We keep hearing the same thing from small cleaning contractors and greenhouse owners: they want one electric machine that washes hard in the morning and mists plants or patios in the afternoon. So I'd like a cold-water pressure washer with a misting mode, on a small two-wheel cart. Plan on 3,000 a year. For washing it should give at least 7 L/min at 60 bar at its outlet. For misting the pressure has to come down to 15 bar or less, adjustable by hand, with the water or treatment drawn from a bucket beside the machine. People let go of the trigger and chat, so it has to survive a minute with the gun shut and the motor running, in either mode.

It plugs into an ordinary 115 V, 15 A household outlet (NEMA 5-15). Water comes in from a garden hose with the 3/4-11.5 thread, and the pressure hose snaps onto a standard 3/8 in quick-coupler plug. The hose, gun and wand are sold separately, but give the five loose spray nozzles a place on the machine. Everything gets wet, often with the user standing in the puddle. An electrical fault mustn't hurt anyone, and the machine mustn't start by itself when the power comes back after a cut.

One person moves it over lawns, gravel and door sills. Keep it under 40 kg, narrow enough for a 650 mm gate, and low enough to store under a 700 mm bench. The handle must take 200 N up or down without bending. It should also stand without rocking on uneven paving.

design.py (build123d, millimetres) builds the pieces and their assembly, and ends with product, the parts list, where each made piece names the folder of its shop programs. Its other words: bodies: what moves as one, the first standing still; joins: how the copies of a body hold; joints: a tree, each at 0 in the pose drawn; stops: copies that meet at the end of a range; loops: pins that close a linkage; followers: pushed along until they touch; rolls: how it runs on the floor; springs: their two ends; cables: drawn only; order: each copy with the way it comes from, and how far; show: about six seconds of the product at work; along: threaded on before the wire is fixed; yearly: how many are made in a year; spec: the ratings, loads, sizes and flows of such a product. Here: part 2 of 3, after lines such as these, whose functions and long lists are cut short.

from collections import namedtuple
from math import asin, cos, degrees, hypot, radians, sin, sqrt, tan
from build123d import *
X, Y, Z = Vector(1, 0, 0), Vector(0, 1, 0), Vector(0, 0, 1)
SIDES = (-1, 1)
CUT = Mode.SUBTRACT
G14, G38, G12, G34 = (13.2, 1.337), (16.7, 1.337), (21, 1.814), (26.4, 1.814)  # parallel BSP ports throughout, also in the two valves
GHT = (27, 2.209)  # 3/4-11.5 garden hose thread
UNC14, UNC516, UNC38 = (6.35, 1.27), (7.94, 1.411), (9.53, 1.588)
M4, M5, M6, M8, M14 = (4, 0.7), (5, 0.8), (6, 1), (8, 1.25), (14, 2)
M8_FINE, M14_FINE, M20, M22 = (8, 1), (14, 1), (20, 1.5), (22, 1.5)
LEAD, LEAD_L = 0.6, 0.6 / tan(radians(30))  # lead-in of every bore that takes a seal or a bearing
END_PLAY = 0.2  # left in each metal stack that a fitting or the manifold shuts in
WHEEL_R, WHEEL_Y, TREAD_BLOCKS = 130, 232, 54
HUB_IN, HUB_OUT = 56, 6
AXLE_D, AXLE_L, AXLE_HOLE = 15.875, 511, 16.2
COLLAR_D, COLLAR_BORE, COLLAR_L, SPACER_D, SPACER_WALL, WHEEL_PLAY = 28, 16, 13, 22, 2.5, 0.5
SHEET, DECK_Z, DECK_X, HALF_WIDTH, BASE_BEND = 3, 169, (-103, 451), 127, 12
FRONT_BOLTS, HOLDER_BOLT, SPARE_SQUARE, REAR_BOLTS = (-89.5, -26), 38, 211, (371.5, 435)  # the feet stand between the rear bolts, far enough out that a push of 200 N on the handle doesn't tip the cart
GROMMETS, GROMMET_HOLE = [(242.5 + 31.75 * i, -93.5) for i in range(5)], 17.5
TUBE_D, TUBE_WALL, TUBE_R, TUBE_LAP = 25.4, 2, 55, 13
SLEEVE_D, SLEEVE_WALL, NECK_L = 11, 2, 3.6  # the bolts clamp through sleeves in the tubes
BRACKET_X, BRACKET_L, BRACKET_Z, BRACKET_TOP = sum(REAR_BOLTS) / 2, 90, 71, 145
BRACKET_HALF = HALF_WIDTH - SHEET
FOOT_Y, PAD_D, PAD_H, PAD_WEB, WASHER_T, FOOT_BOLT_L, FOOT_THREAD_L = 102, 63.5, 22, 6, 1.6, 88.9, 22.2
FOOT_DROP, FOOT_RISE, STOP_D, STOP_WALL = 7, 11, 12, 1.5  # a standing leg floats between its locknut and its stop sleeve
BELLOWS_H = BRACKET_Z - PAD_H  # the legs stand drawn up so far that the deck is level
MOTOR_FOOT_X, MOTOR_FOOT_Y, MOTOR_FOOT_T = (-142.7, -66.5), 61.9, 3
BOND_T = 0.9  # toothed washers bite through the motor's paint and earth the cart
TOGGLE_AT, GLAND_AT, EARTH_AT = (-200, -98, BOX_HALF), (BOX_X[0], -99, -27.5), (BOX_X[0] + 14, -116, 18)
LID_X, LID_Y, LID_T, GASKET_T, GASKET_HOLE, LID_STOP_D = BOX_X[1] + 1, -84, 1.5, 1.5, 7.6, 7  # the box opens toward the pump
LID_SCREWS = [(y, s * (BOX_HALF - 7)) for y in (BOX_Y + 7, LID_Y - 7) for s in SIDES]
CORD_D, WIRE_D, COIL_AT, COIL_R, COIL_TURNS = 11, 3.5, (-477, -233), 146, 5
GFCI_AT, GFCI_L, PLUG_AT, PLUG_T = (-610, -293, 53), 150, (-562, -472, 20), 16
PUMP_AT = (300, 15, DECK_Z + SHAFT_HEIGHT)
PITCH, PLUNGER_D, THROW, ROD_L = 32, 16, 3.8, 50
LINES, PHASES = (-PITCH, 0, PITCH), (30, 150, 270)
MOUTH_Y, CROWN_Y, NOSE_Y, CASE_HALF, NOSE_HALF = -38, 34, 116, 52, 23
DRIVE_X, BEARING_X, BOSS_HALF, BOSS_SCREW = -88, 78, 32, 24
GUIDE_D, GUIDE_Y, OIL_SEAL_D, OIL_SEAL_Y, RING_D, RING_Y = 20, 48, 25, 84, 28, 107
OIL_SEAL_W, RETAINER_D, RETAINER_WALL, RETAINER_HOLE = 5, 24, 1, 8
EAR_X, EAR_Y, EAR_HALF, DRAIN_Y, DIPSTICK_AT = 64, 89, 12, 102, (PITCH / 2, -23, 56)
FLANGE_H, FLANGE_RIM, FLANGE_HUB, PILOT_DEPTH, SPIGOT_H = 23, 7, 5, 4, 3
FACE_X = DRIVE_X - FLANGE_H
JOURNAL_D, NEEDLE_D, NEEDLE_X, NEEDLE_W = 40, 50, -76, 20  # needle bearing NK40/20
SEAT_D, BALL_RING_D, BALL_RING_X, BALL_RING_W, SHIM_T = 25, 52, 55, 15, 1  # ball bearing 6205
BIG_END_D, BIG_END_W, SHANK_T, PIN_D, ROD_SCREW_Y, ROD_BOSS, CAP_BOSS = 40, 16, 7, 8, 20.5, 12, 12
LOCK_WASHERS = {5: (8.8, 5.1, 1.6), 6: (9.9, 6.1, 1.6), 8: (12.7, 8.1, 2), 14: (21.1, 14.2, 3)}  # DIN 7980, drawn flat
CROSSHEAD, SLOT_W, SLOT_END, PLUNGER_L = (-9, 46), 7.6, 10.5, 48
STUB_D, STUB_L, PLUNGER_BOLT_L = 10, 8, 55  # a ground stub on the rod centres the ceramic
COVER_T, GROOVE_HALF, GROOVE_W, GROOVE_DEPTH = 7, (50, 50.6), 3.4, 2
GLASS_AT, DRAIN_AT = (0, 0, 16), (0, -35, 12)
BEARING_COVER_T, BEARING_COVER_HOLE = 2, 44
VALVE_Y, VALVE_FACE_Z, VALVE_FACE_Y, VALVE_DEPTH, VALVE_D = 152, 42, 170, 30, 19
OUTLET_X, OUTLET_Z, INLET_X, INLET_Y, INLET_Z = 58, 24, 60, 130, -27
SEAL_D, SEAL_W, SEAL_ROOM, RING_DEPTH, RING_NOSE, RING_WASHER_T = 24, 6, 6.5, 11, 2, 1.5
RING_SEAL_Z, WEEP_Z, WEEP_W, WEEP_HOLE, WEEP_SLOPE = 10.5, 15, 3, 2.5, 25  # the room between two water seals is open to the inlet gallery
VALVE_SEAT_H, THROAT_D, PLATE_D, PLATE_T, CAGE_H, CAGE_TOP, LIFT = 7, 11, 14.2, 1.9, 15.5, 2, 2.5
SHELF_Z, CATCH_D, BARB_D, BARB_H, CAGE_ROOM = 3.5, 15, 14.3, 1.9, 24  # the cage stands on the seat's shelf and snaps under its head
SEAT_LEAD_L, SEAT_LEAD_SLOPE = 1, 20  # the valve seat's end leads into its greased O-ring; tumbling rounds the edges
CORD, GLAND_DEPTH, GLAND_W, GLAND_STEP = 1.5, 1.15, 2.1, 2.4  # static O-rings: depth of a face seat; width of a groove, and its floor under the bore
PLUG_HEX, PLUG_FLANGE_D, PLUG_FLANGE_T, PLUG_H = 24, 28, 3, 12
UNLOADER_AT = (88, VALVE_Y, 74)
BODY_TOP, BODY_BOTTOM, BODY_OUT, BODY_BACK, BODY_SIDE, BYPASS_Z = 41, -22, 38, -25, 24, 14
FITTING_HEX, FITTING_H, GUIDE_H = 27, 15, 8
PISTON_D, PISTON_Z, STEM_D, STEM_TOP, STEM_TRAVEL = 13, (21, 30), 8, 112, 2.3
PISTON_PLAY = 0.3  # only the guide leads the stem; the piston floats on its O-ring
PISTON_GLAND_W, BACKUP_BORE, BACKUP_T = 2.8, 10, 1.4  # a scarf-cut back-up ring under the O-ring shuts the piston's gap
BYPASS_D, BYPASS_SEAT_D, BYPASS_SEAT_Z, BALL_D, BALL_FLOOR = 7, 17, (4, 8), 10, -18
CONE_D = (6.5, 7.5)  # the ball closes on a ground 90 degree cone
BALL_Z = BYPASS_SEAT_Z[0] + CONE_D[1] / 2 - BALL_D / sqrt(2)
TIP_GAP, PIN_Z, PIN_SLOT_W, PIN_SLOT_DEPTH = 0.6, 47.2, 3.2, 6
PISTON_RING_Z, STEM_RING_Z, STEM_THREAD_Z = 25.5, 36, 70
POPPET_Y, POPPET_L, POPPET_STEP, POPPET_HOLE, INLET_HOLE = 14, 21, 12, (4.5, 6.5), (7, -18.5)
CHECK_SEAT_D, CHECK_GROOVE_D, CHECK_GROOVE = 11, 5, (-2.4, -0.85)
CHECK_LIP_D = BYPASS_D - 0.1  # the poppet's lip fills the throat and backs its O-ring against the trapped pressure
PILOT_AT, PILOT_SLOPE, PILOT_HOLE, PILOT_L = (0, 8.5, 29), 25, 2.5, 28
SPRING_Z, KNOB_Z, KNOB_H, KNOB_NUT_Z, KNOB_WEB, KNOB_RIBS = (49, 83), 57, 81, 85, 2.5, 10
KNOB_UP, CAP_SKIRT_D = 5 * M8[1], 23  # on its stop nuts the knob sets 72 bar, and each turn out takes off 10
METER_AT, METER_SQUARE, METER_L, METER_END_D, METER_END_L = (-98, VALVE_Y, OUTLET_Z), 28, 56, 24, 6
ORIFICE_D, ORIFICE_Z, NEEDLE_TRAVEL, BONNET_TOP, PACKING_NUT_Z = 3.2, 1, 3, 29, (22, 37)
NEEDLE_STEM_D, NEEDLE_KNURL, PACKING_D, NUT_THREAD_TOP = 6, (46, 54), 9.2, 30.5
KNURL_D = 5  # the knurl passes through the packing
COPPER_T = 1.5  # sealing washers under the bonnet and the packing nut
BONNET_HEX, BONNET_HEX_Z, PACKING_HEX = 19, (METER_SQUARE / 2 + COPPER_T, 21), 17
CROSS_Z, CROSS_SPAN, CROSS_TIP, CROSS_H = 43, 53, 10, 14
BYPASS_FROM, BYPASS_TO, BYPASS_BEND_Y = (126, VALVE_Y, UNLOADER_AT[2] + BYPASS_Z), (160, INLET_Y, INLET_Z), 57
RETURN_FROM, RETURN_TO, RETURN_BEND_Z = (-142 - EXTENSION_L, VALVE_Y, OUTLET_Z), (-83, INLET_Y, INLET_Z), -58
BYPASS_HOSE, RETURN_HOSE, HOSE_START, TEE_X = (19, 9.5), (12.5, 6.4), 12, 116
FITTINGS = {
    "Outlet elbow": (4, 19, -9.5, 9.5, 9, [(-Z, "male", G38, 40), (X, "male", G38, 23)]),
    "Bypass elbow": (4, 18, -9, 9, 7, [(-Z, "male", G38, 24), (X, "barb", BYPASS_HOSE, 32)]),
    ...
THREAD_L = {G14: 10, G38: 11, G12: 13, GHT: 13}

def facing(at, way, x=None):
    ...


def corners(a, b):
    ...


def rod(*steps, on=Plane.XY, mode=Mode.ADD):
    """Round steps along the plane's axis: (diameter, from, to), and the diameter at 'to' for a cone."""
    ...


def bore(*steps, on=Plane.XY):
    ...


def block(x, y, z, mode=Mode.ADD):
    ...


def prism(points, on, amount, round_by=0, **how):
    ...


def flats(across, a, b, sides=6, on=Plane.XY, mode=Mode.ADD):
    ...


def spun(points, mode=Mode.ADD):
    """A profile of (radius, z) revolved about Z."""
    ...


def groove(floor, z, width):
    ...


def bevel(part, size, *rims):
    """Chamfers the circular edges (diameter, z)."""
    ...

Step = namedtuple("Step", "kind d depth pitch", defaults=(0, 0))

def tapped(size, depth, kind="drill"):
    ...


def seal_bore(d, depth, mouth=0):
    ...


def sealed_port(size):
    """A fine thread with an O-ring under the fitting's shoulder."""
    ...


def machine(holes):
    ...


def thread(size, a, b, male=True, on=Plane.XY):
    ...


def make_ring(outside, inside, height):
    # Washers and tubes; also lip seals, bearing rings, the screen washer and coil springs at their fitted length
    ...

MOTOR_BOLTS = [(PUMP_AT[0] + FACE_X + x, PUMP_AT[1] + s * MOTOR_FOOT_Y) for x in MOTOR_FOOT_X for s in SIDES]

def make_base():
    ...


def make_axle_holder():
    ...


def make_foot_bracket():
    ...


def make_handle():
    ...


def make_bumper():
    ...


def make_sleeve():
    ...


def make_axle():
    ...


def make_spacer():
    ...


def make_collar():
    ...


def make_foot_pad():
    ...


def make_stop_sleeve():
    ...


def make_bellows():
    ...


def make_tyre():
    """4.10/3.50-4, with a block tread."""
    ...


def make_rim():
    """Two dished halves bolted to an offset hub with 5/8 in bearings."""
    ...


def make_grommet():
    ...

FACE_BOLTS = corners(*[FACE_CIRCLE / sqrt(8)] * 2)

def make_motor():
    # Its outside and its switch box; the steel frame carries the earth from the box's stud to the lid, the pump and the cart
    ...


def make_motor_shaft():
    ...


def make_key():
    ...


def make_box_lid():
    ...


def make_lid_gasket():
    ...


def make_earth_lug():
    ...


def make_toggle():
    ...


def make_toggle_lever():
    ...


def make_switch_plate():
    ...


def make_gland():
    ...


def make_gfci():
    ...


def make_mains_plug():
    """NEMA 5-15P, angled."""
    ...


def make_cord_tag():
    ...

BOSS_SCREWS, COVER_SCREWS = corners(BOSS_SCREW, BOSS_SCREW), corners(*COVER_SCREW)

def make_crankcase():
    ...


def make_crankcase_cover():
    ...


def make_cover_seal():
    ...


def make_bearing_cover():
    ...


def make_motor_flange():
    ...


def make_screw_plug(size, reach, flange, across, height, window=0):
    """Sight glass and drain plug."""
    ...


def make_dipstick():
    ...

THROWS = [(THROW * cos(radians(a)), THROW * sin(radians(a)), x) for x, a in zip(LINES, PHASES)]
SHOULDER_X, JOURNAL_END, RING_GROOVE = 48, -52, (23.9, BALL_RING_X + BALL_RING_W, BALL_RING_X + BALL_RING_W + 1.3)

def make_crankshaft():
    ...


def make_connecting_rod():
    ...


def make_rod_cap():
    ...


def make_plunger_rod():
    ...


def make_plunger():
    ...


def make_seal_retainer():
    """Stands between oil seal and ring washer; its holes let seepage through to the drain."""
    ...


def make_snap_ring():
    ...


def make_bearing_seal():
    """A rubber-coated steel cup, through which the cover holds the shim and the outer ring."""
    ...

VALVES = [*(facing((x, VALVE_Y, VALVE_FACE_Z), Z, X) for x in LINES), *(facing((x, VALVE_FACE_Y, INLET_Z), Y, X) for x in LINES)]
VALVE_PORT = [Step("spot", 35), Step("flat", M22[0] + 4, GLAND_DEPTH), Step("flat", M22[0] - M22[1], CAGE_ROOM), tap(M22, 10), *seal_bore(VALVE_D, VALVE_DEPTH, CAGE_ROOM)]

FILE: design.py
MANIFOLD_HOLES = [
    *((on, [*VALVE_PORT, Step("drill", THROAT_D, VALVE_FACE_Z - INLET_Z - 7)]) for on in VALVES[:3]),
    *((on, [*VALVE_PORT, Step("drill", THROAT_D, VALVE_FACE_Y - INLET_Y)]) for on in VALVES[3:]),
    *((facing((x, NOSE_Y, 0), -Y), [*seal_bore(RING_D, RING_DEPTH), *seal_bore(SEAL_D, RING_DEPTH + RING_NOSE + SEAL_ROOM, RING_DEPTH),
                                    Step("drill", 17.5, 41)]) for x in LINES),
    *((facing((s * EAR_X, VALVE_Y, 0), Y), [Step("spot", 21.5), Step("drill", 14.5, VALVE_Y - NOSE_Y + 1)]) for s in SIDES),
    *((facing((s * OUTLET_X, VALVE_Y, OUTLET_Z), X * s), [Step("spot", 23), *tapped(G38, 11, "flat"), Step("drill", 9, OUTLET_X)]) for s in SIDES),
    *((facing((s * INLET_X, INLET_Y, INLET_Z), X * s, Y), [Step("spot", 25), *tapped(G12, 13, "flat"), Step("drill", 11, INLET_X)]) for s in SIDES),
]
WEEP_WAY = Vector(0, sin(radians(WEEP_SLOPE)), -cos(radians(WEEP_SLOPE)))
WEEP_HOLES = [(facing(Vector(x, RING_Y + RING_WASHER_T + WEEP_Z, -RING_D / 2) - WEEP_WAY, -WEEP_WAY), [Step("drill", WEEP_HOLE, 13)]) for x in LINES]


def manifold_forging():
    parting = facing((0, VALVE_Y, 0), Y, -X)
    with BuildPart() as p:
        with BuildSketch(parting) as outline:
            Polygon((-63, -42), (63, -42), (63, 0), (50, 22), (-50, 22), (-63, 0), align=None)
            fillet(outline.vertices().group_by(Axis.Y)[0], 8)
            SlotOverall(2 * EAR_X + 25, 25)
        extrude(outline.sketch, NOSE_Y - 1 - VALVE_Y, taper=3)
        extrude(outline.sketch, 1, taper=3)
        for s in SIDES:
            rod((25, -OUTLET_X, -8), (25, -8, -6, 29), (29, -6, -1), (29, -1, 1, 21), (21, 1, 2, 0), on=facing((s * OUTLET_X, VALVE_Y, OUTLET_Z), X * s))
        for top in VALVES[:3]:
            rod((30, INLET_Z - VALVE_FACE_Z, -9), (30, -9, -7, 33), (33, -7, 1), (33, 1, 3, 0), on=top)
        with BuildSketch(parting) as boss, Locations((0, INLET_Z)):
            SlotOverall(2 * PITCH + 35, 35)
        extrude(boss.sketch, VALVE_FACE_Y + 1 - VALVE_Y, taper=3)
    return p.part


def make_manifold():
    forging = manifold_forging()
    with BuildPart() as p:
        add(forging)
        split(bisect_by=facing((0, NOSE_Y, 0), Y))
        machine(MANIFOLD_HOLES + WEEP_HOLES)
    return p.part


RING_L = NOSE_Y + RING_DEPTH - RING_Y - RING_WASHER_T - END_PLAY
RING_CROSS = [(facing((RING_D / 2, 0, WEEP_Z), X), [Step("drill", WEEP_HOLE, RING_D)])]


def make_pressure_ring():
    """Holds the rear seal, backs the front seal with its nose, and leads inlet water between the two."""
    end = RING_L + END_PLAY + RING_NOSE
    with BuildPart() as p:
        rod((RING_D - 0.05, 0, RING_L), (SEAL_D - 0.05, RING_L, end))
        bevel(p, LEAD, (RING_D - 0.05, 0), (RING_D - 0.05, RING_L))
        groove(RING_D - GLAND_STEP, RING_SEAL_Z, GLAND_W)
        groove(SEAL_D, WEEP_Z, WEEP_W)
        bore((SEAL_D + 2 * LEAD, 0, LEAD_L, SEAL_D), (SEAL_D, 0, SEAL_ROOM), (PLUNGER_D + 2, 0, WEEP_Z + WEEP_W / 2), (PLUNGER_D + 0.2, 0, end))
        machine(RING_CROSS)
    return p.part


def make_valve_seat():
    head, spigot = SHELF_Z + BARB_H + 0.1, VALVE_D - GLAND_STEP
    with BuildPart() as p:
        rod((spigot - 2 * SEAT_LEAD_L * tan(radians(SEAT_LEAD_SLOPE)), 0, SEAT_LEAD_L, spigot), (spigot, SEAT_LEAD_L, GLAND_W),
            (VALVE_D - 0.1, GLAND_W, SHELF_Z), (BARB_D - 0.2, SHELF_Z, head), (CATCH_D, head, VALVE_SEAT_H))
        bevel(p, 0.4, (CATCH_D, VALVE_SEAT_H))
        bore((THROAT_D, 0, VALVE_SEAT_H))
    return p.part


def make_valve_plate():
    with BuildPart() as p:
        rod((PLATE_D, 0, PLATE_T))
    return p.part


CAGE_STOP = VALVE_SEAT_H - SHELF_Z + PLATE_T + LIFT


def make_valve_cage():
    roof = CAGE_H - CAGE_TOP
    with BuildPart() as p:
        rod((VALVE_D - 0.3, 0, CAGE_H, VALVE_D - 0.6))
        bore((CATCH_D + 0.3, 0, 1.2, BARB_D), (BARB_D, 1.2, BARB_H), (CATCH_D + 0.05, BARB_H, roof, CATCH_D - 0.2))
        for s in SIDES:
            prism([(-4.2, 0), (4.2, 0), (4, roof), (-4, roof)], Plane.XZ.rotated((0, 0, 45 * s)), VALVE_D, both=True, mode=CUT)
        rod((6.4, roof, CAGE_STOP, 6.1))
        bore((3.2, CAGE_H, CAGE_STOP, 3))
    return p.part


def port_thread(size):
    """The male end for a sealed port: thread and relief."""
    rod((size[0], -9, -2.5), (size[0] - 2.2, -2.5, 0))


def make_valve_plug():
    """Its nose bears on the plastic cage, which takes up the stack's tolerance."""
    with BuildPart() as p:
        rod((PLUG_FLANGE_D, PLUG_FLANGE_T, PLUG_H - 1.5), (PLUG_FLANGE_D, PLUG_H - 1.5, PLUG_H, PLUG_HEX - 1))
        flats(PLUG_HEX, PLUG_FLANGE_T, PLUG_H, mode=Mode.INTERSECT)
        port_thread(M22)
        rod((VALVE_D - 0.5, SHELF_Z + CAGE_H - VALVE_DEPTH, -9), (PLUG_FLANGE_D, 0, PLUG_FLANGE_T))
        bevel(p, 1, (M22[0], -9))
    return p.part


# Unloader
UNLOADER_PORTS = {"guide": Plane.XY.offset(BODY_TOP), "inlet": facing((0, 0, BODY_BOTTOM), -Z, Y), "outlet": facing((0, BODY_OUT, 0), Y, X),
                  "bypass": facing((BODY_SIDE, 0, BYPASS_Z), X), "plug": facing((-BODY_SIDE, 0, BYPASS_Z), -X), "back": facing((0, BODY_BACK, 0), -Y)}
BODY_HOLES = [
    (UNLOADER_PORTS["guide"], [*sealed_port(M20), Step("cone", PISTON_D + 1.2, tapped(M20, 10)[0].depth),
                               Step("fit", PISTON_D, BODY_TOP - PISTON_Z[0] + STEM_TRAVEL), Step("drill", 9, BODY_TOP - BYPASS_SEAT_Z[0])]),
    (UNLOADER_PORTS["inlet"], [*sealed_port(M20), Step("fit", BYPASS_SEAT_D, BYPASS_SEAT_Z[1] - BODY_BOTTOM)]),
    (UNLOADER_PORTS["outlet"], [*sealed_port(M20), Step("flat", 14, BODY_OUT - POPPET_Y), Step("cone", CHECK_SEAT_D, BODY_OUT - POPPET_Y),
                                Step("drill", BYPASS_D, BODY_OUT - 4)]),
    (UNLOADER_PORTS["bypass"], [Step("spot", 26), *tapped(G38, 11, "flat"), Step("drill", 8, BODY_SIDE + 12)]),
    (UNLOADER_PORTS["plug"], [Step("spot", 22), *tapped(G14, 10, "flat")]),
    (UNLOADER_PORTS["back"], [Step("spot", 28), Step("flat", 13, 5)]),
]
PILOT_WAY = Vector(0, sin(radians(PILOT_SLOPE)), -cos(radians(PILOT_SLOPE)))
PILOT_HOLES = [(facing(Vector(PILOT_AT) - PILOT_WAY * 1.5, -PILOT_WAY), [Step("drill", PILOT_HOLE, PILOT_L)])]


def unloader_forging():
    with BuildPart() as p:
        rod((25, BODY_BOTTOM, BODY_TOP))
        for port, d, length in (("guide", 29, 14), ("inlet", 29, 14), ("outlet", 29, 26), ("back", 26, 5)):
            rod((d, 1, 3, 0), (d, -length, 1), (d, -length, -length - 3, 22), on=UNLOADER_PORTS[port])
        rod((22, BODY_BACK, BODY_OUT), on=facing((0, 0, 0), Y))
        rod((24, 1, -BODY_SIDE, 26.6), on=UNLOADER_PORTS["bypass"])
        rod((20, 1, -BODY_SIDE, 22.6), on=UNLOADER_PORTS["plug"])
        prism([(5, 5), (26, 5), (26, 11), (13, 31), (5, 31)], Plane.YZ, 4.5, both=True, taper=3)
    return p.part


def make_unloader_body():
    forging = unloader_forging()
    with BuildPart() as p:
        add(forging)
        machine(BODY_HOLES + PILOT_HOLES)
    return p.part


PIPE_SOCKET = [(Plane.XY.offset(FITTING_H), tapped(G38, 10.5, "flat"))]
INLET_CROSS = [(facing((7, 0, INLET_HOLE[1]), X), [Step("drill", INLET_HOLE[0], 15)])]


def make_inlet_fitting():
    nose = BODY_BOTTOM - BYPASS_SEAT_Z[0] + END_PLAY / 2
    with BuildPart() as p:
        port_thread(M20)
        rod((14, nose, -9))
        bevel(p, 1, (M20[0], -9))
        flats(FITTING_HEX, 0, FITTING_H)
        bore((BALL_D + 1, nose, BODY_BOTTOM - BALL_FLOOR), (BYPASS_D, nose, FITTING_H))
        machine(PIPE_SOCKET + INLET_CROSS)
    return p.part


def make_outlet_fitting():
    with BuildPart() as p:
        port_thread(M20)
        bevel(p, 1, (M20[0], -9))
        flats(FITTING_HEX, 0, FITTING_H)
        bore((12, -9, 0), (6.5, 0, FITTING_H))
        machine(PIPE_SOCKET)
    return p.part


def make_stem_guide():
    nose = PISTON_Z[1] - BODY_TOP
    with BuildPart() as p:
        port_thread(M20)
        rod((12, nose, -9))
        bevel(p, 1, (M20[0], -9))
        flats(FITTING_HEX, 0, GUIDE_H)
        bore((STEM_D + 2 * LEAD, nose, nose + LEAD_L, STEM_D), (STEM_D, nose, GUIDE_H))
        block((-20, 20), (-PIN_SLOT_W / 2, PIN_SLOT_W / 2), (GUIDE_H - PIN_SLOT_DEPTH, GUIDE_H), CUT)
    return p.part


def make_bypass_seat():
    """The water presses it on its shoulder and its O-ring."""
    height = BYPASS_SEAT_Z[1] - BYPASS_SEAT_Z[0]
    with BuildPart() as p:
        rod((BYPASS_SEAT_D - 3.6, 0, GLAND_DEPTH), (BYPASS_SEAT_D - 0.2, GLAND_DEPTH, height))
        bore((CONE_D[0], 0, height))
        bevel(p, (CONE_D[1] - CONE_D[0]) / 2, (CONE_D[0], height))
    return p.part


STEM_CROSS = [(facing((STEM_D / 2, 0, PIN_Z), X), [Step("fit", 2.97, STEM_D + 1)])]


def make_piston_stem():
    with BuildPart() as p:
        rod((4, BALL_Z + BALL_D / 2 + TIP_GAP, PISTON_Z[0]), (PISTON_D - PISTON_PLAY, *PISTON_Z),
            (STEM_D - 0.05, PISTON_Z[1], STEM_THREAD_Z - 3), (6.2, STEM_THREAD_Z - 3, STEM_THREAD_Z), (M8[0], STEM_THREAD_Z, STEM_TOP))
        bevel(p, 0.8, (M8[0], STEM_TOP))
        groove(PISTON_D - 3.2, PISTON_RING_Z - BACKUP_T / 2, PISTON_GLAND_W + BACKUP_T)
        groove(STEM_D - GLAND_STEP, STEM_RING_Z, GLAND_W)
        machine(STEM_CROSS)
    return p.part


def make_backup_ring():
    """Opens at its 30 degree scarf cut to pass the piston's land."""
    with BuildPart() as p:
        rod((PISTON_D - 0.05, 0, BACKUP_T))
        bore((BACKUP_BORE, 0, BACKUP_T))
        with Locations((PISTON_D / 2, 0, BACKUP_T / 2)):
            Box(PISTON_D / 2, PISTON_D / 2, 0.1, rotation=(30, 0, 0), mode=CUT)
    return p.part


POPPET_CROSS = [(facing((5, 0, POPPET_HOLE[1]), X), [Step("drill", POPPET_HOLE[0], 11)])]


def make_poppet():
    lip, back = CHECK_GROOVE
    with BuildPart() as p:
        rod((4.8, lip - 1.1, lip - 0.3, CHECK_LIP_D), (CHECK_LIP_D, lip - 0.3, lip), (CHECK_GROOVE_D, lip, back),
            (CHECK_SEAT_D + 2 * back, back, -0.5, CHECK_SEAT_D - 1), (CHECK_SEAT_D - 1, -0.5, 11), (11.9, 11, POPPET_L))
        bore((8.5, POPPET_STEP, POPPET_L), (6, 3.5, POPPET_STEP))
        machine(POPPET_CROSS)
    return p.part


NUT_POCKET = (KNOB_NUT_Z - KNOB_Z, KNOB_NUT_Z - KNOB_Z + 6.8)
KNOB_WAIST, KNOB_SHOULDER = 22, 70

def make_unloader_knob():
    floor = NUT_POCKET[1] + KNOB_WEB
    with BuildPart() as rib:
        prism([(21, KNOB_WAIST), (25.8, KNOB_WAIST), (25.75, KNOB_WAIST + 4), (25.3, 38), (23.7, 54), (20.4, KNOB_SHOULDER - 1), (19, KNOB_SHOULDER - 1)],
              Plane.XZ, 2, both=True)
        prism([(13, KNOB_SHOULDER), (19.5, KNOB_SHOULDER), (16, KNOB_H), (13, KNOB_H)], Plane.XZ, 2, both=True)
        prism([(-1.7, KNOB_WAIST), (1.7, KNOB_WAIST), (0.9, KNOB_H), (-0.9, KNOB_H)], Plane.YZ, 30, mode=Mode.INTERSECT)
    with BuildPart() as grip:
        prism([(19.8, 3), (21.3, 3), (24, 13), (24.8, KNOB_WAIST), (21, KNOB_WAIST)], Plane.XZ, 2, both=True)
        prism([(-1.2, 0), (1.2, 0), (1.6, KNOB_WAIST), (-1.6, KNOB_WAIST)], Plane.YZ, 30, mode=Mode.INTERSECT)
    with BuildPart() as p:
        spun([(18.8, 0), (20.3, 0), (22.4, 11), (23.2, KNOB_WAIST), (22.8, 38), (21.8, 54), (20, KNOB_SHOULDER), (14.2, KNOB_SHOULDER + 1),
              (14, KNOB_H), (CAP_SKIRT_D / 2, KNOB_H), (CAP_SKIRT_D / 2, KNOB_H - 6), (10.5, floor), (4.3, floor), (4.3, NUT_POCKET[0]), (10, NUT_POCKET[0]),
              (10.2, NUT_POCKET[1]), (13, NUT_POCKET[1]), (13.7, KNOB_SHOULDER - 3), (17.8, KNOB_SHOULDER - 3)])
        flats(13, *NUT_POCKET, mode=CUT)  # the M8 nut is moulded in
        with PolarLocations(0, KNOB_RIBS):
            add(rib.part)
        with PolarLocations(0, KNOB_RIBS, start_angle=180 / KNOB_RIBS):
            add(grip.part)
    return p.part


def make_knob_cap():
    skirt = CAP_SKIRT_D / 2 + 0.25
    with BuildPart() as p:
        spun([(0, 0), (0, 1.8), (7.5, 1.8), (8.3, 3), (15, 3), (16, 2), (16, 0), (skirt, 0), (skirt, -3), (skirt - 0.5, -5), (skirt - 2, -5), (skirt - 2.2, 0)])
    return p.part


# Metering valve
METER_TOP = METER_SQUARE / 2
METER_HOLES = [
    (Plane.XY.offset(METER_TOP), [*tapped(G14, 8.6, "flat"), Step("flat", 8, METER_TOP - ORIFICE_Z), Step("drill", ORIFICE_D, METER_TOP + 4.5)]),
    *((facing((s * METER_L / 2, 0, 0), X * s), tapped(G14, 10, "flat")) for s in SIDES),
    (facing((METER_L / 2, 0, -3.5), X), [Step("drill", 4, METER_L / 2 + 1)]),
    (facing((-METER_L / 2, 0, 3.5), -X), [Step("drill", 4, METER_L / 2 - 2)]),
]
NEEDLE_THREAD = (10, BONNET_TOP - NEEDLE_TRAVEL)


def make_metering_body():
    with BuildPart() as p:
        Box(METER_L - 2 * METER_END_L, METER_SQUARE, METER_SQUARE)
        rod((METER_END_D, -METER_L / 2, METER_L / 2), on=Plane.YZ)
        machine(METER_HOLES)
    return p.part


def make_bonnet():
    with BuildPart() as p:
        rod((G14[0], METER_TOP - 6.5, METER_TOP - 1), (11.2, METER_TOP - 1, BONNET_HEX_Z[0]), (12.4, BONNET_HEX_Z[1], 23), (M14_FINE[0], 23, BONNET_TOP))
        bevel(p, 0.7, (G14[0], METER_TOP - 6.5), (M14_FINE[0], BONNET_TOP))
        flats(BONNET_HEX, *BONNET_HEX_Z)
        bore((M8_FINE[0], 0, BONNET_TOP))
    return p.part


PACKING_Z = (BONNET_TOP + 2 * COPPER_T, BONNET_TOP + 2 * COPPER_T + 2.7)


def make_packing_nut():
    with BuildPart() as p:
        flats(PACKING_HEX, *PACKING_NUT_Z)
        bore((M14_FINE[0], PACKING_NUT_Z[0], NUT_THREAD_TOP), (13, NUT_THREAD_TOP, PACKING_Z[0]), (PACKING_D, *PACKING_Z), (6.2, *PACKING_NUT_Z))
    return p.part


def make_needle():
    taper, neck = 2 * tan(radians(15)), NEEDLE_KNURL[0] - 2
    with BuildPart() as p:
        rod((1.2, ORIFICE_Z - (ORIFICE_D - 1.2) / taper, ORIFICE_Z + (5 - ORIFICE_D) / taper, 5), (5, ORIFICE_Z + (5 - ORIFICE_D) / taper, NEEDLE_THREAD[0]),
            (M8_FINE[0], *NEEDLE_THREAD), (NEEDLE_STEM_D, NEEDLE_THREAD[1], neck - 1.5), (NEEDLE_STEM_D, neck - 1.5, neck, KNURL_D), (KNURL_D, neck, NEEDLE_KNURL[1]))
        bevel(p, 0.6, (M8_FINE[0], NEEDLE_THREAD[0]), (KNURL_D, NEEDLE_KNURL[1]))
    return p.part


def make_cross_knob():
    def cross(inset):
        with BuildSketch() as sketch:
            Rectangle(CROSS_SPAN - 2 * inset, CROSS_SPAN - 2 * inset)
            with Locations(corners(CROSS_SPAN / 2, CROSS_SPAN / 2)):
                Circle((CROSS_SPAN - CROSS_TIP) / 2 + inset, mode=CUT)
        return sketch.sketch
    outside, inside, roof = cross(0), cross(2.5), NEEDLE_KNURL[1] - CROSS_Z
    with BuildPart() as p:
        extrude(outside, CROSS_H, taper=1)
        extrude(inside, roof, taper=1, mode=CUT)
        rod((11, NEEDLE_KNURL[0] - CROSS_Z, roof, 11.4))
        bore((KNURL_D - 0.05, 0, roof))
    return p.part


# Bought fittings, hoses and fasteners
def make_fitting(name):
    # Male pipe threads are tapered and sealed with compound, and the swivel's nut turns: drawn straight and in one piece
    sides, across, a, b, way_through, legs = FITTINGS[name]
    with BuildPart() as p:
        if sides:
            flats(across, a, b, sides)
        if sides == 4:
            fillet(p.edges() if len(legs) == 2 else p.edges().filter_by(Axis.Z), across / 4)
        for way, kind, size, reach in legs:
            if kind != "female" or way == X:
                rod(({"male": size[0], "barb": size[1] + 0.6, "female": across - 0.5}[kind], 0, reach), on=facing((0, 0, 0), way))
        for way, kind, size, reach in legs:
            bore((way_through, -way_through / 2, reach), on=facing((0, 0, 0), way))
            if kind == "female":
                bore((size[0], reach - THREAD_L[size], reach), on=facing((0, 0, 0), way))
    return p.part


def fitting_threads(name):
    return [thread(size, reach - THREAD_L[size], reach, kind == "male", facing((0, 0, 0), way)) for way, kind, size, reach in FITTINGS[name][5] if kind != "barb"]


def make_discharge_nipple():
    """3/8 in quick-coupler plug."""
    with BuildPart() as p:
        rod((G38[0], -12, 0), (16.5, 7, 15), (16.5, 15, 17, 13), (13, 17, 20), (13, 20, 22, 16.5), (16.5, 22, 26), (14, 26, 34), (14, 34, 36, 12))
        flats(19, 0, 7)
        bore((8.5, -12, 36))
    return p.part


def make_port_plug():
    with BuildPart() as p:
        rod((G14[0], -9, 0))
        flats(6.35, -5, 0, mode=CUT)
    return p.part


def make_hose(size, start, end, way, bend):
    """A U between two barbs that point along 'way', and bends where 'bend' is its coordinate."""
    a, b = Vector(start) + way * HOSE_START, Vector(end) + way * HOSE_START
    c, d = (v + way * (-bend - v.dot(way)) for v in (a, b))
    with BuildPart() as p:
        with BuildLine() as path:
            Line(a, c)
            ThreePointArc(c, (c + d) / 2 + way * ((c - d).length / 2), d)
            Line(d, b)
        with BuildSketch(facing(a, way)):
            Circle(size[0] / 2)
            Circle(size[1] / 2, mode=CUT)
        sweep(path=path.wire())
    return p.part


def make_clamp(hose):
    with BuildPart() as p:
        rod((hose + 1.2, -4, 4))
        block((hose / 2 - 1, hose / 2 + 7), (-6, 6), (-4, 4))
        flats(7, 6, 10, on=facing((hose / 2 + 3.5, 0, 0), Y))
        bore((hose - 0.4, -4, 4))
    return p.part


def make_bolt(size, length, across, head):
    with BuildPart() as p:
        rod((size[0], -length, 0))
        flats(across, 0, head)
    return p.part


def make_cap_screw(d, length, head):
    with BuildPart() as p:
        rod((d, -length, 0), (head, 0, d))
        flats(round(0.8 * d), d / 2, d, mode=CUT)
    return p.part


def make_set_screw():
    with BuildPart() as p:
        rod((M6[0], -6, 0))
        bevel(p, 0.6, (M6[0], -6))
        flats(3, -2.3, 0, mode=CUT)
    return p.part


def make_carriage_bolt(length):
    with BuildPart() as p:
        spun([(0, 0), (7.5, 0), (7.2, 1), (5.5, 2.4), (3, 3.2), (0, 3.5)])
        flats(UNC14[0], -NECK_L, 0, sides=4)
        rod((UNC14[0], -length, 0))
    return p.part


def make_nut(d, across, height, collar=0, flange=0):
    with BuildPart() as p:
        flats(across, 0, height)
        if collar:
            rod((across - 1, height, height + collar))
        if flange:
            rod((flange, 0, 1.2))
        bore((d, 0, height + collar))
    return p.part


def make_oring(inside, cord):
    with BuildPart() as p:
        Torus((inside + cord) / 2, cord / 2)
    return p.part


def make_ball():
    with BuildPart() as p:
        Sphere(BALL_D / 2)
    return p.part


def make_dowel(d, length):
    with BuildPart() as p:
        rod((d, 0, length))
        bevel(p, d / 10, (d, 0), (d, length))
    return p.part


# Places
def at(point, way=Z, x=None):
    return facing(point, way, x).location


def up(z):
    return Pos(0, 0, z)


PUMP = Pos(PUMP_AT)
MOTOR, UNLOADER, METER = PUMP * Pos(FACE_X, 0, 0), PUMP * Pos(UNLOADER_AT), PUMP * Pos(METER_AT)
CRANK, COVER = PUMP * Plane.YZ.location, PUMP * at((0, MOUTH_Y, 0), -Y, X)
RODS = [CRANK * Pos(throw) * Rot(0, 0, -degrees(asin(throw[1] / ROD_L))) for throw in THROWS]
PLUNGERS = [PUMP * at((x, y + sqrt(ROD_L**2 - z**2), 0), Y, X) for y, z, x in THROWS]
ROD_SCREWS = [r * at((-CAP_BOSS, s * ROD_SCREW_Y, 0), -X) for r in RODS for s in SIDES]
FLANGE_SCREWS = [CRANK * at((*xy, x), Z * x) for x in (DRIVE_X - FLANGE_HUB, BEARING_X + BEARING_COVER_T) for xy in BOSS_SCREWS]
COVER_SEATS = [COVER * Pos(*xy, COVER_T) for xy in COVER_SCREWS]
MANIFOLD_SCREWS = [PUMP * at((s * EAR_X, VALVE_Y, 0), Y) for s in SIDES]
BORES = [PUMP * at((x, 0, 0), Y, X) for x in LINES]
PORTS = [PUMP * on.location for on in VALVES]
SEATS = [port * up(VALVE_SEAT_H - VALVE_DEPTH) for port in PORTS]
GUIDE, INLET, OUTLET = (UNLOADER * UNLOADER_PORTS[name].location for name in ("guide", "inlet", "outlet"))
POPPET, BYPASS_SEAT = UNLOADER * at((0, POPPET_Y, 0), Y, X), UNLOADER * at((0, 0, BYPASS_SEAT_Z[1]), -Z)
WHEELS = [at((0, s * WHEEL_Y, WHEEL_R), Y * s, X) for s in SIDES]
FEET = [Pos(BRACKET_X, s * FOOT_Y, 0) for s in SIDES]
TUBE_BOLTS, HOLDER_BOLTS = ([at((x, s * HALF_WIDTH, WHEEL_R), Y * s, X) for s in SIDES for x in xs] for xs in (FRONT_BOLTS + REAR_BOLTS, [HOLDER_BOLT]))
UNDER_TUBES = [b * at((0, 0, -2 * SHEET - TUBE_D), -Z) for b in TUBE_BOLTS]
TOGGLE, GLAND, EARTH, LID = MOTOR * Pos(TOGGLE_AT), MOTOR * at(GLAND_AT, -X), MOTOR * at(EARTH_AT, X, Z), MOTOR * at((LID_X, 0, 0), X, Y)
TEE = PUMP * at((TEE_X, INLET_Y, INLET_Z), X, Y)
GFCI_IN, GFCI_OUT = (Vector(GFCI_AT) + (0, s * (GFCI_L / 2 + 3), 14) for s in (1, -1))
PLUG = Pos(PLUG_AT) * Rot(0, 0, 22)
PLUG_IN = (PLUG * Pos(0, 42, PLUG_T / 2)).position
TAG_AT, TAG_WAY = (GFCI_OUT + PLUG_IN) / 2, (PLUG_IN - GFCI_OUT).normalized()
FOOT_BOLT_Z, ON_FOOT = PAD_H - PAD_WEB - WASHER_T, DECK_Z + MOTOR_FOOT_T
# Coil springs: wire, outside, active coils, free length, fitted length
SPRINGS = {"Foot spring": (3, 28, 6, 53.3, BELLOWS_H - 2 * WASHER_T),
           "Valve spring": (0.6, 9, 4, 12, round(CAGE_H - CAGE_TOP - CAGE_STOP + LIFT, 1)),
           "Main spring": (3.5, 23, 5, 42, SPRING_Z[1] - SPRING_Z[0]),
           "Ball spring": (0.8, 9, 6, 20, round(BALL_Z - sqrt(BALL_D**2 - 7.4**2) / 2 - BALL_FLOOR, 2)),
           "Poppet spring": (0.7, 8.2, 5, 16, BODY_OUT - POPPET_Y - POPPET_STEP)}


def make_spring(name):
    wire, outside, _, _, fitted = SPRINGS[name]
    return make_ring(outside, outside - 2 * wire, fitted)


def on_washers(d, places):
    return [place * up(LOCK_WASHERS[d][2]) for place in places]


def copies(piece, places):
    return [place * piece for place in places]


if __name__ == "__main__":
    assembly = Compound(children=[
        make_base(),  # Base-1
        Pos(REAR_BOLTS[0] - TUBE_LAP, 0, WHEEL_R) * make_handle(),  # Handle-1
        Pos(FRONT_BOLTS[1] + TUBE_LAP, 0, WHEEL_R) * Rot(0, 0, 180) * make_bumper(),  # Bumper-1
        Pos(BRACKET_X, 0, BRACKET_Z) * make_foot_bracket(),  # Foot bracket-1
        *copies(make_axle_holder(), [at((0, s * BRACKET_HALF, WHEEL_R), Y * -s, X) for s in SIDES]),  # Axle holder
        *copies(make_sleeve(), [b * up(-TUBE_D) for b in UNDER_TUBES]),  # Sleeve
        *copies(make_carriage_bolt(44.5), TUBE_BOLTS),  # Carriage bolt
        *copies(make_carriage_bolt(19), HOLDER_BOLTS),  # Holder bolt
        *copies(make_nut(UNC14[0], 11.1, 6, 2, 15), UNDER_TUBES + [b * at((0, 0, -2 * SHEET), -Z) for b in HOLDER_BOLTS]),  # Flange nut
        at((0, 0, WHEEL_R), Y) * make_axle(),  # Axle-1
        *copies(make_spacer(), [w * up(HALF_WIDTH - WHEEL_Y) for w in WHEELS]),  # Spacer
        *copies(make_rim(), WHEELS),  # Rim
        *copies(make_tyre(), WHEELS),  # Tyre
        *copies(make_collar(), [w * up(HUB_OUT + WHEEL_PLAY) for w in WHEELS]),  # Collar
        *copies(make_set_screw(), [w * at((AXLE_D / 2 + 6, 0, HUB_OUT + WHEEL_PLAY + COLLAR_L / 2), X) for w in WHEELS]),  # Set screw
        *copies(make_foot_pad(), FEET),  # Foot pad
        *copies(make_bellows(), [f * up(PAD_H) for f in FEET]),  # Bellows
        *copies(make_spring("Foot spring"), [f * up(PAD_H + WASHER_T) for f in FEET]),  # Foot spring
        *copies(make_stop_sleeve(), [f * up(PAD_H + WASHER_T) for f in FEET]),  # Stop sleeve
        *copies(make_ring(31.75, 8.4, WASHER_T), [f * up(z) for z in (PAD_H, BRACKET_Z - WASHER_T) for f in FEET]),  # Spring washer
        *copies(make_ring(25.4, 8.4, WASHER_T), [f * up(z) for z in (FOOT_BOLT_Z, BRACKET_Z + SHEET) for f in FEET]),  # Foot washer
        *copies(make_bolt(UNC516, FOOT_BOLT_L, 12.7, 5.2), [f * at((0, 0, FOOT_BOLT_Z), -Z) for f in FEET]),  # Foot bolt
        *copies(make_nut(UNC516[0], 12.7, 6.5, 2.2), [*(f * up(BRACKET_Z + SHEET + WASHER_T + FOOT_DROP) for f in FEET), *(Pos(*xy, ON_FOOT + BOND_T + WASHER_T) for xy in MOTOR_BOLTS)]),  # Locknut
        *copies(make_grommet(), [Pos(*xy, DECK_Z) for xy in GROMMETS]),  # Grommet
        MOTOR * make_motor(),  # Motor-1
        CRANK * up(FACE_X) * make_motor_shaft(),  # Motor shaft-1
        CRANK * up(FACE_X) * make_key(),  # Key-1
        *copies(make_bolt(UNC516, 25.4, 12.7, 5.2), [at((*xy, DECK_Z - SHEET - WASHER_T), -Z) for xy in MOTOR_BOLTS]),  # Motor bolt
        *copies(make_ring(17.5, 8.7, WASHER_T), [Pos(*xy, z) for z in (DECK_Z - SHEET - WASHER_T, ON_FOOT + BOND_T) for xy in MOTOR_BOLTS]),  # Motor washer
        *copies(make_ring(15.2, 8.3, BOND_T), [Pos(*xy, ON_FOOT) for xy in MOTOR_BOLTS]),  # Bonding washer
        LID * up(-GASKET_T) * make_lid_gasket(),  # Lid gasket-1
        LID * make_box_lid(),  # Box lid-1
        *copies(make_cap_screw(4, 8, 7), [LID * Pos(*xy, LID_T) for xy in LID_SCREWS]),  # Lid screw
        EARTH * make_ring(8, 4.3, 0.5),  # Earth lock washer-1
        EARTH * up(0.5) * make_earth_lug(),  # Earth lug-1
        EARTH * up(1.3) * make_cap_screw(4, 8, 7),  # Earth screw-1
        TOGGLE * make_toggle(),  # Toggle switch-1
        TOGGLE * up(2) * make_toggle_lever(),  # Toggle lever-1
        TOGGLE * make_switch_plate(),  # Switch plate-1
        TOGGLE * up(0.6) * make_nut(12, 14, 2.5),  # Switch nut-1
        GLAND * make_gland(),  # Cord gland-1
        Pos(GFCI_AT) * make_gfci(),  # GFCI-1
        PLUG * make_mains_plug(),  # Mains plug-1
        at(TAG_AT, TAG_WAY, Z.cross(TAG_WAY)) * make_cord_tag(),  # Cord tag-1
        PUMP * make_crankcase(),  # Crankcase-1
        COVER * make_crankcase_cover(),  # Crankcase cover-1

        COVER * up(GROOVE_DEPTH / 2) * make_cover_seal(),  # Cover seal-1
        COVER * Pos(GLASS_AT) * make_screw_plug(G34, 9, 36, 30, 10, 4),  # Sight glass-1
        COVER * Pos(DRAIN_AT) * make_screw_plug(G38, 9, 22, 18, 8),  # Drain plug-1
        PUMP * Pos(DIPSTICK_AT) * make_dipstick(),  # Dipstick-1
        CRANK * up(BEARING_X) * make_bearing_cover(),  # Bearing cover-1
        CRANK * up(FACE_X) * make_motor_flange(),  # Motor flange-1
        *copies(make_ring(*LOCK_WASHERS[6]), COVER_SEATS),  # Cover lock washer
        *copies(make_cap_screw(6, 16, 10), on_washers(6, COVER_SEATS)),  # Cover screw
        *copies(make_ring(*LOCK_WASHERS[8]), FLANGE_SCREWS),  # Flange lock washer
        *copies(make_cap_screw(8, 20, 13), on_washers(8, FLANGE_SCREWS)),  # Flange screw
        *copies(make_ring(20.6, 10.3, WASHER_T), [CRANK * Pos(*xy, FACE_X + FLANGE_RIM) for xy in FACE_BOLTS]),  # Face washer
        *copies(make_bolt(UNC38, 25.4, 14.3, 6), [CRANK * Pos(*xy, FACE_X + FLANGE_RIM + WASHER_T) for xy in FACE_BOLTS]),  # Face bolt
        CRANK * make_crankshaft(),  # Crankshaft-1
        CRANK * up(NEEDLE_X) * make_ring(NEEDLE_D, JOURNAL_D + 0.02, NEEDLE_W),  # Needle bearing-1
        CRANK * up(DRIVE_X + SPIGOT_H + 1) * make_ring(NEEDLE_D, JOURNAL_D - 0.3, 7),  # Shaft seal-1
        CRANK * up(BALL_RING_X) * make_ring(33.6, SEAT_D, BALL_RING_W),  # Bearing inner ring-1
        CRANK * up(BALL_RING_X) * make_ring(BALL_RING_D, 34, BALL_RING_W),  # Bearing outer ring-1
        CRANK * up(RING_GROOVE[1]) * make_snap_ring(),  # Snap ring-1
        CRANK * up(BALL_RING_X + BALL_RING_W) * make_ring(BALL_RING_D - 0.2, 42, SHIM_T),  # Bearing shim-1
        CRANK * up(BALL_RING_X + BALL_RING_W + SHIM_T) * make_bearing_seal(),  # Bearing seal-1
        *copies(make_connecting_rod(), RODS),  # Connecting rod
        *copies(make_rod_cap(), RODS),  # Rod cap
        *copies(make_ring(*LOCK_WASHERS[5]), ROD_SCREWS),  # Rod lock washer
        *copies(make_cap_screw(5, 25, 8.5), on_washers(5, ROD_SCREWS)),  # Rod screw
        *copies(make_plunger_rod(), PLUNGERS),  # Plunger rod
        *copies(make_dowel(PIN_D, 18), [p * at((-9, 0, 0), X) for p in PLUNGERS]),  # Wrist pin
        *copies(make_plunger(), [p * up(CROSSHEAD[1]) for p in PLUNGERS]),  # Plunger
        *copies(make_ring(10, 6.1, 1), [p * up(CROSSHEAD[1] + PLUNGER_L) for p in PLUNGERS]),  # Copper washer
        *copies(make_cap_screw(6, PLUNGER_BOLT_L, 10), [p * up(CROSSHEAD[1] + PLUNGER_L + 1) for p in PLUNGERS]),  # Plunger bolt
        *copies(make_ring(OIL_SEAL_D, GUIDE_D - 0.3, OIL_SEAL_W), [b * up(OIL_SEAL_Y) for b in BORES]),  # Oil seal
        *copies(make_seal_retainer(), [b * up(OIL_SEAL_Y + OIL_SEAL_W + END_PLAY) for b in BORES]),  # Seal retainer
        *copies(make_ring(RING_D - 0.2, 17, RING_WASHER_T), [b * up(RING_Y) for b in BORES]),  # Ring washer
        *copies(make_pressure_ring(), [b * up(RING_Y + RING_WASHER_T) for b in BORES]),  # Pressure ring
        *copies(make_oring(RING_D - 2.5, CORD), [b * up(RING_Y + RING_WASHER_T + RING_SEAL_Z) for b in BORES]),  # Ring seal
        *copies(make_ring(SEAL_D + 0.3, PLUNGER_D - 0.6, SEAL_W), [b * up(y) for y in (RING_Y + RING_WASHER_T, NOSE_Y + RING_DEPTH + RING_NOSE) for b in BORES]),  # Water seal
        PUMP * make_manifold(),  # Manifold-1
        *copies(make_ring(*LOCK_WASHERS[14]), MANIFOLD_SCREWS),  # Manifold lock washer
        *copies(make_cap_screw(14, 60, 21), on_washers(14, MANIFOLD_SCREWS)),  # Manifold screw
        *copies(make_oring(VALVE_D - 2.5, CORD), [p * up(GLAND_W / 2 - VALVE_DEPTH) for p in PORTS]),  # Seat seal
        *copies(make_valve_seat(), [p * up(-VALVE_DEPTH) for p in PORTS]),  # Valve seat
        *copies(make_valve_plate(), SEATS),  # Valve plate
        *copies(make_spring("Valve spring"), [s * up(PLATE_T) for s in SEATS]),  # Valve spring
        *copies(make_valve_cage(), [p * up(SHELF_Z - VALVE_DEPTH) * Rot(0, 0, 45) for p in PORTS]),  # Valve cage
        *copies(make_oring(M22[0], CORD), [p * up(-GLAND_DEPTH / 2) for p in PORTS]),  # Plug seal
        *copies(make_valve_plug(), PORTS),  # Valve plug
        UNLOADER * make_unloader_body(),  # Unloader body-1
        *copies(make_oring(M20[0], CORD), [p * up(-GLAND_DEPTH / 2) for p in (GUIDE, INLET, OUTLET)]),  # Port seal
        BYPASS_SEAT * make_bypass_seat(),  # Bypass seat-1
        BYPASS_SEAT * up(GLAND_DEPTH / 2) * make_oring(BYPASS_SEAT_D - 3.5, CORD),  # Bypass seat seal-1
        UNLOADER * up(BALL_Z) * make_ball(),  # Ball-1
        UNLOADER * up(BALL_FLOOR) * make_spring("Ball spring"),  # Ball spring-1
        INLET * make_inlet_fitting(),  # Inlet fitting-1
        POPPET * make_poppet(),  # Poppet-1
        POPPET * up(sum(CHECK_GROOVE) / 2) * make_oring(CHECK_GROOVE_D, CORD),  # Poppet seal-1
        POPPET * up(POPPET_STEP) * make_spring("Poppet spring"),  # Poppet spring-1
        OUTLET * make_outlet_fitting(),  # Outlet fitting-1
        UNLOADER * make_piston_stem(),  # Piston stem-1
        UNLOADER * up(PISTON_RING_Z) * make_oring(PISTON_D - 3.3, 2),  # Piston seal-1
        UNLOADER * up(PISTON_RING_Z - PISTON_GLAND_W / 2 - BACKUP_T) * make_backup_ring(),  # Backup ring-1
        UNLOADER * up(STEM_RING_Z) * make_oring(5.5, CORD),  # Stem seal-1
        GUIDE * make_stem_guide(),  # Stem guide-1
        UNLOADER * at((-7, 0, PIN_Z), X) * make_dowel(3, 14),  # Cross pin-1
        *copies(make_nut(8, 13, 4), [UNLOADER * up(SPRING_Z[1] - z) for z in (4, 8)]),  # Stop nut
        UNLOADER * up(SPRING_Z[0]) * make_spring("Main spring"),  # Main spring-1
        UNLOADER * up(SPRING_Z[1]) * make_ring(24, 8.4, KNOB_NUT_Z - SPRING_Z[1]),  # Knob washer-1
        UNLOADER * up(KNOB_NUT_Z) * make_nut(8, 13, 6.8),  # Knob nut-1
        UNLOADER * up(KNOB_Z) * make_unloader_knob(),  # Unloader knob-1
        UNLOADER * up(KNOB_Z + NUT_POCKET[1] + KNOB_WEB + KNOB_UP) * make_nut(8, 13, 6.8, 2.4),  # Knob locknut-1
        UNLOADER * up(KNOB_Z + KNOB_H) * make_knob_cap(),  # Knob cap-1
        UNLOADER * UNLOADER_PORTS["plug"].location * make_port_plug(),  # Port plug-1
        OUTLET * up(FITTING_H + 2) * make_discharge_nipple(),  # Discharge nipple-1
        METER * make_metering_body(),  # Metering body-1
        METER * up(METER_TOP) * make_ring(18, 13.5, COPPER_T),  # Bonnet washer-1
        METER * make_bonnet(),  # Bonnet-1
        METER * make_needle(),  # Needle-1
        *copies(make_ring(12, 6.2, COPPER_T), [METER * up(BONNET_TOP + i * COPPER_T) for i in range(2)]),  # Packing washer
        METER * up(sum(PACKING_Z) / 2) * make_oring(5.6, 2),  # Packing-1
        METER * make_packing_nut(),  # Packing nut-1
        METER * up(CROSS_Z) * make_cross_knob(),  # Cross knob-1
        PUMP * at((*UNLOADER_AT[:2], OUTLET_Z), X, Z) * make_fitting("Outlet elbow"),  # Outlet elbow-1
        PUMP * at(BYPASS_FROM, X, -Y) * make_fitting("Bypass elbow"),  # Bypass elbow-1
        PUMP * at((INLET_X + 4, INLET_Y, INLET_Z), X, Y) * make_fitting("Inlet adapter"),  # Inlet adapter-1
        TEE * make_fitting("Inlet tee"),  # Inlet tee-1
        PUMP * at(BYPASS_TO, X, -Y) * make_fitting("Inlet elbow"),  # Inlet elbow-1
        TEE * at((28, 0, 0), X) * make_fitting("Inlet swivel"),  # Inlet swivel-1
        TEE * at((37, 0, 0), X) * make_ring(GHT[0], 15, 3),  # Screen washer-1
        PUMP * at((-OUTLET_X - 1, VALVE_Y, OUTLET_Z), -X, Y) * make_fitting("Outlet bushing"),  # Outlet bushing-1
        METER * at((METER_L / 2 + 2, 0, 0), X) * make_fitting("Close nipple"),  # Close nipple-1
        METER * at((-METER_L / 2 - 2, 0, 0), -X, Y) * make_fitting("Valve extension"),  # Valve extension-1
        PUMP * at(RETURN_FROM, -X, -Z) * make_fitting("Valve elbow"),  # Valve elbow-1
        PUMP * at((-INLET_X - 4, INLET_Y, INLET_Z), -X, Y) * make_fitting("Inlet bushing"),  # Inlet bushing-1
        PUMP * at(RETURN_TO, -X, -Z) * make_fitting("Return elbow"),  # Return elbow-1
        PUMP * make_hose(BYPASS_HOSE, BYPASS_FROM, BYPASS_TO, -Y, BYPASS_BEND_Y),  # Bypass hose-1
        PUMP * make_hose(RETURN_HOSE, RETURN_FROM, RETURN_TO, -Z, RETURN_BEND_Z),  # Return hose-1
        *copies(make_clamp(BYPASS_HOSE[0]), [PUMP * at(end, -Y, -Z) * up(HOSE_START + 7) for end in (BYPASS_FROM, BYPASS_TO)]),  # Bypass clamp
        *copies(make_clamp(RETURN_HOSE[0]), [PUMP * at(end, -Z, Y) * up(HOSE_START + 7) for end in (RETURN_FROM, RETURN_TO)]),  # Return clamp
    ])


# The product
def n(name, *numbers):
    return [f"{name}-{i}" for i in numbers or (1,)]


def all_of(name, count):
    return n(name, *range(1, count + 1))


def ones(*names):
    return [f"{name}-1" for name in names]


def put(names, way=None, travel=30, **more):
    return {"put": names, **({"from": way, "travel": travel} if way else {}), **more}


def stack(names, way, travel):
    return [put([name], way, travel) for name in ones(*names)]


def group(name, steps, way, travel):
    return [{"group": name, "steps": steps}, put([f"@{name}"], way, travel)]


def made(name, material, finish, *threads):
    return {name: {"folder": name.lower().replace(" ", "_"), "material": material, "finish": finish, **({"threads": threads} if threads else {})}}


def bought(name, sold_as, material=None, finish=None, *threads, **more):
    return {name: {"bought": sold_as, **({"material": material, "finish": finish} if material else {}), **({"threads": threads} if threads else {}), **more}}


def fitting(name):
    high = name in ("Outlet elbow", "Outlet bushing", "Close nipple")
    ends = " x ".join({G14: "1/4", G38: "3/8", G12: "1/2", GHT: "3/4 garden hose", BYPASS_HOSE: "3/8 barb", RETURN_HOSE: "1/4 barb"}[leg[2]] for leg in FITTINGS[name][5])
    metal = ("stainless steel 316", "stainless steel") if high else ("brass", "brass")
    return bought(name, f"BSP pipe {name.split()[1]} {ends}, {200 if high else 16} bar", *metal, *fitting_threads(name))


def spot(place, x=0, y=0, z=0):
    return (place * Pos(x, y, z)).position


def joint(name, kind, on, place, axis, span=None, **more):
    return {"name": name, "type": kind, "on": on, "moves": name, "at": spot(place), "axis": axis, **({"range": span} if span else {}), **more}


def spring(copy, piece, place, lower, upper):
    return {"copy": copy, "from": [lower, spot(place)], "to": [upper, spot(place, z=SPRINGS[piece][4])]}


def cable(d, finish, *through):
    return {"d": d, "finish": finish, "through": [[*(body or ["frame"]), point, way] for point, way, *body in through]}


def coil():
    for i in range(4 * COIL_TURNS - 1):
        a = radians(90 * i - 90)
        yield (COIL_AT[0] + COIL_R * cos(a), COIL_AT[1] + COIL_R * sin(a), CORD_D / 2 + CORD_D * i / 4), (-sin(a), cos(a), 0)


SHEET_ALLOY, TUBE_ALLOY, DIE_CAST, BRASS, FORGED = "aluminium 5052-H32", "aluminium 6063-T6", "aluminium A380", "brass C360", "brass CW617N"
STAINLESS, STEEL, NYLON, NITRILE, EPDM = "stainless steel 303", "free-cutting steel 11SMnPb30", "PA6-GF30", "rubber NBR", "rubber EPDM"
ZINC, BLACK, RUBBER = ("steel", "zinc steel"), "black plastic", (NITRILE, "black rubber")
MOTOR_NAME = "motor 115 V 1500 W input, 1.5 hp at 1725 rpm, NEMA 56C, fan cooled, with thermal overload, capacitor-run, power factor at least 0.9"
WHEEL_NAME, TOGGLE_NAME = "pneumatic wheel 4.10/3.50-4, 5/8 in bearings", "toggle switch 125 V 20 A 1.5 hp, sealed bush"
CORD_NAME = "mains cord 12/3 with NEMA 5-15P plug and inline manual-reset (no-volt release) ground-fault interrupter, 120 V 15 A"
PORT_M20 = thread(M20, -9, -2.5)
THREE, SIX, TWO = (1, 2, 3), range(1, 7), (1, 2)
BAR, PEAK_BAR = 69, 103  # both returns go to the inlet, so the machine is rated for 2 minutes with the gun shut
PUMPING = {"valve 5": LIFT, "valve 2": LIFT}
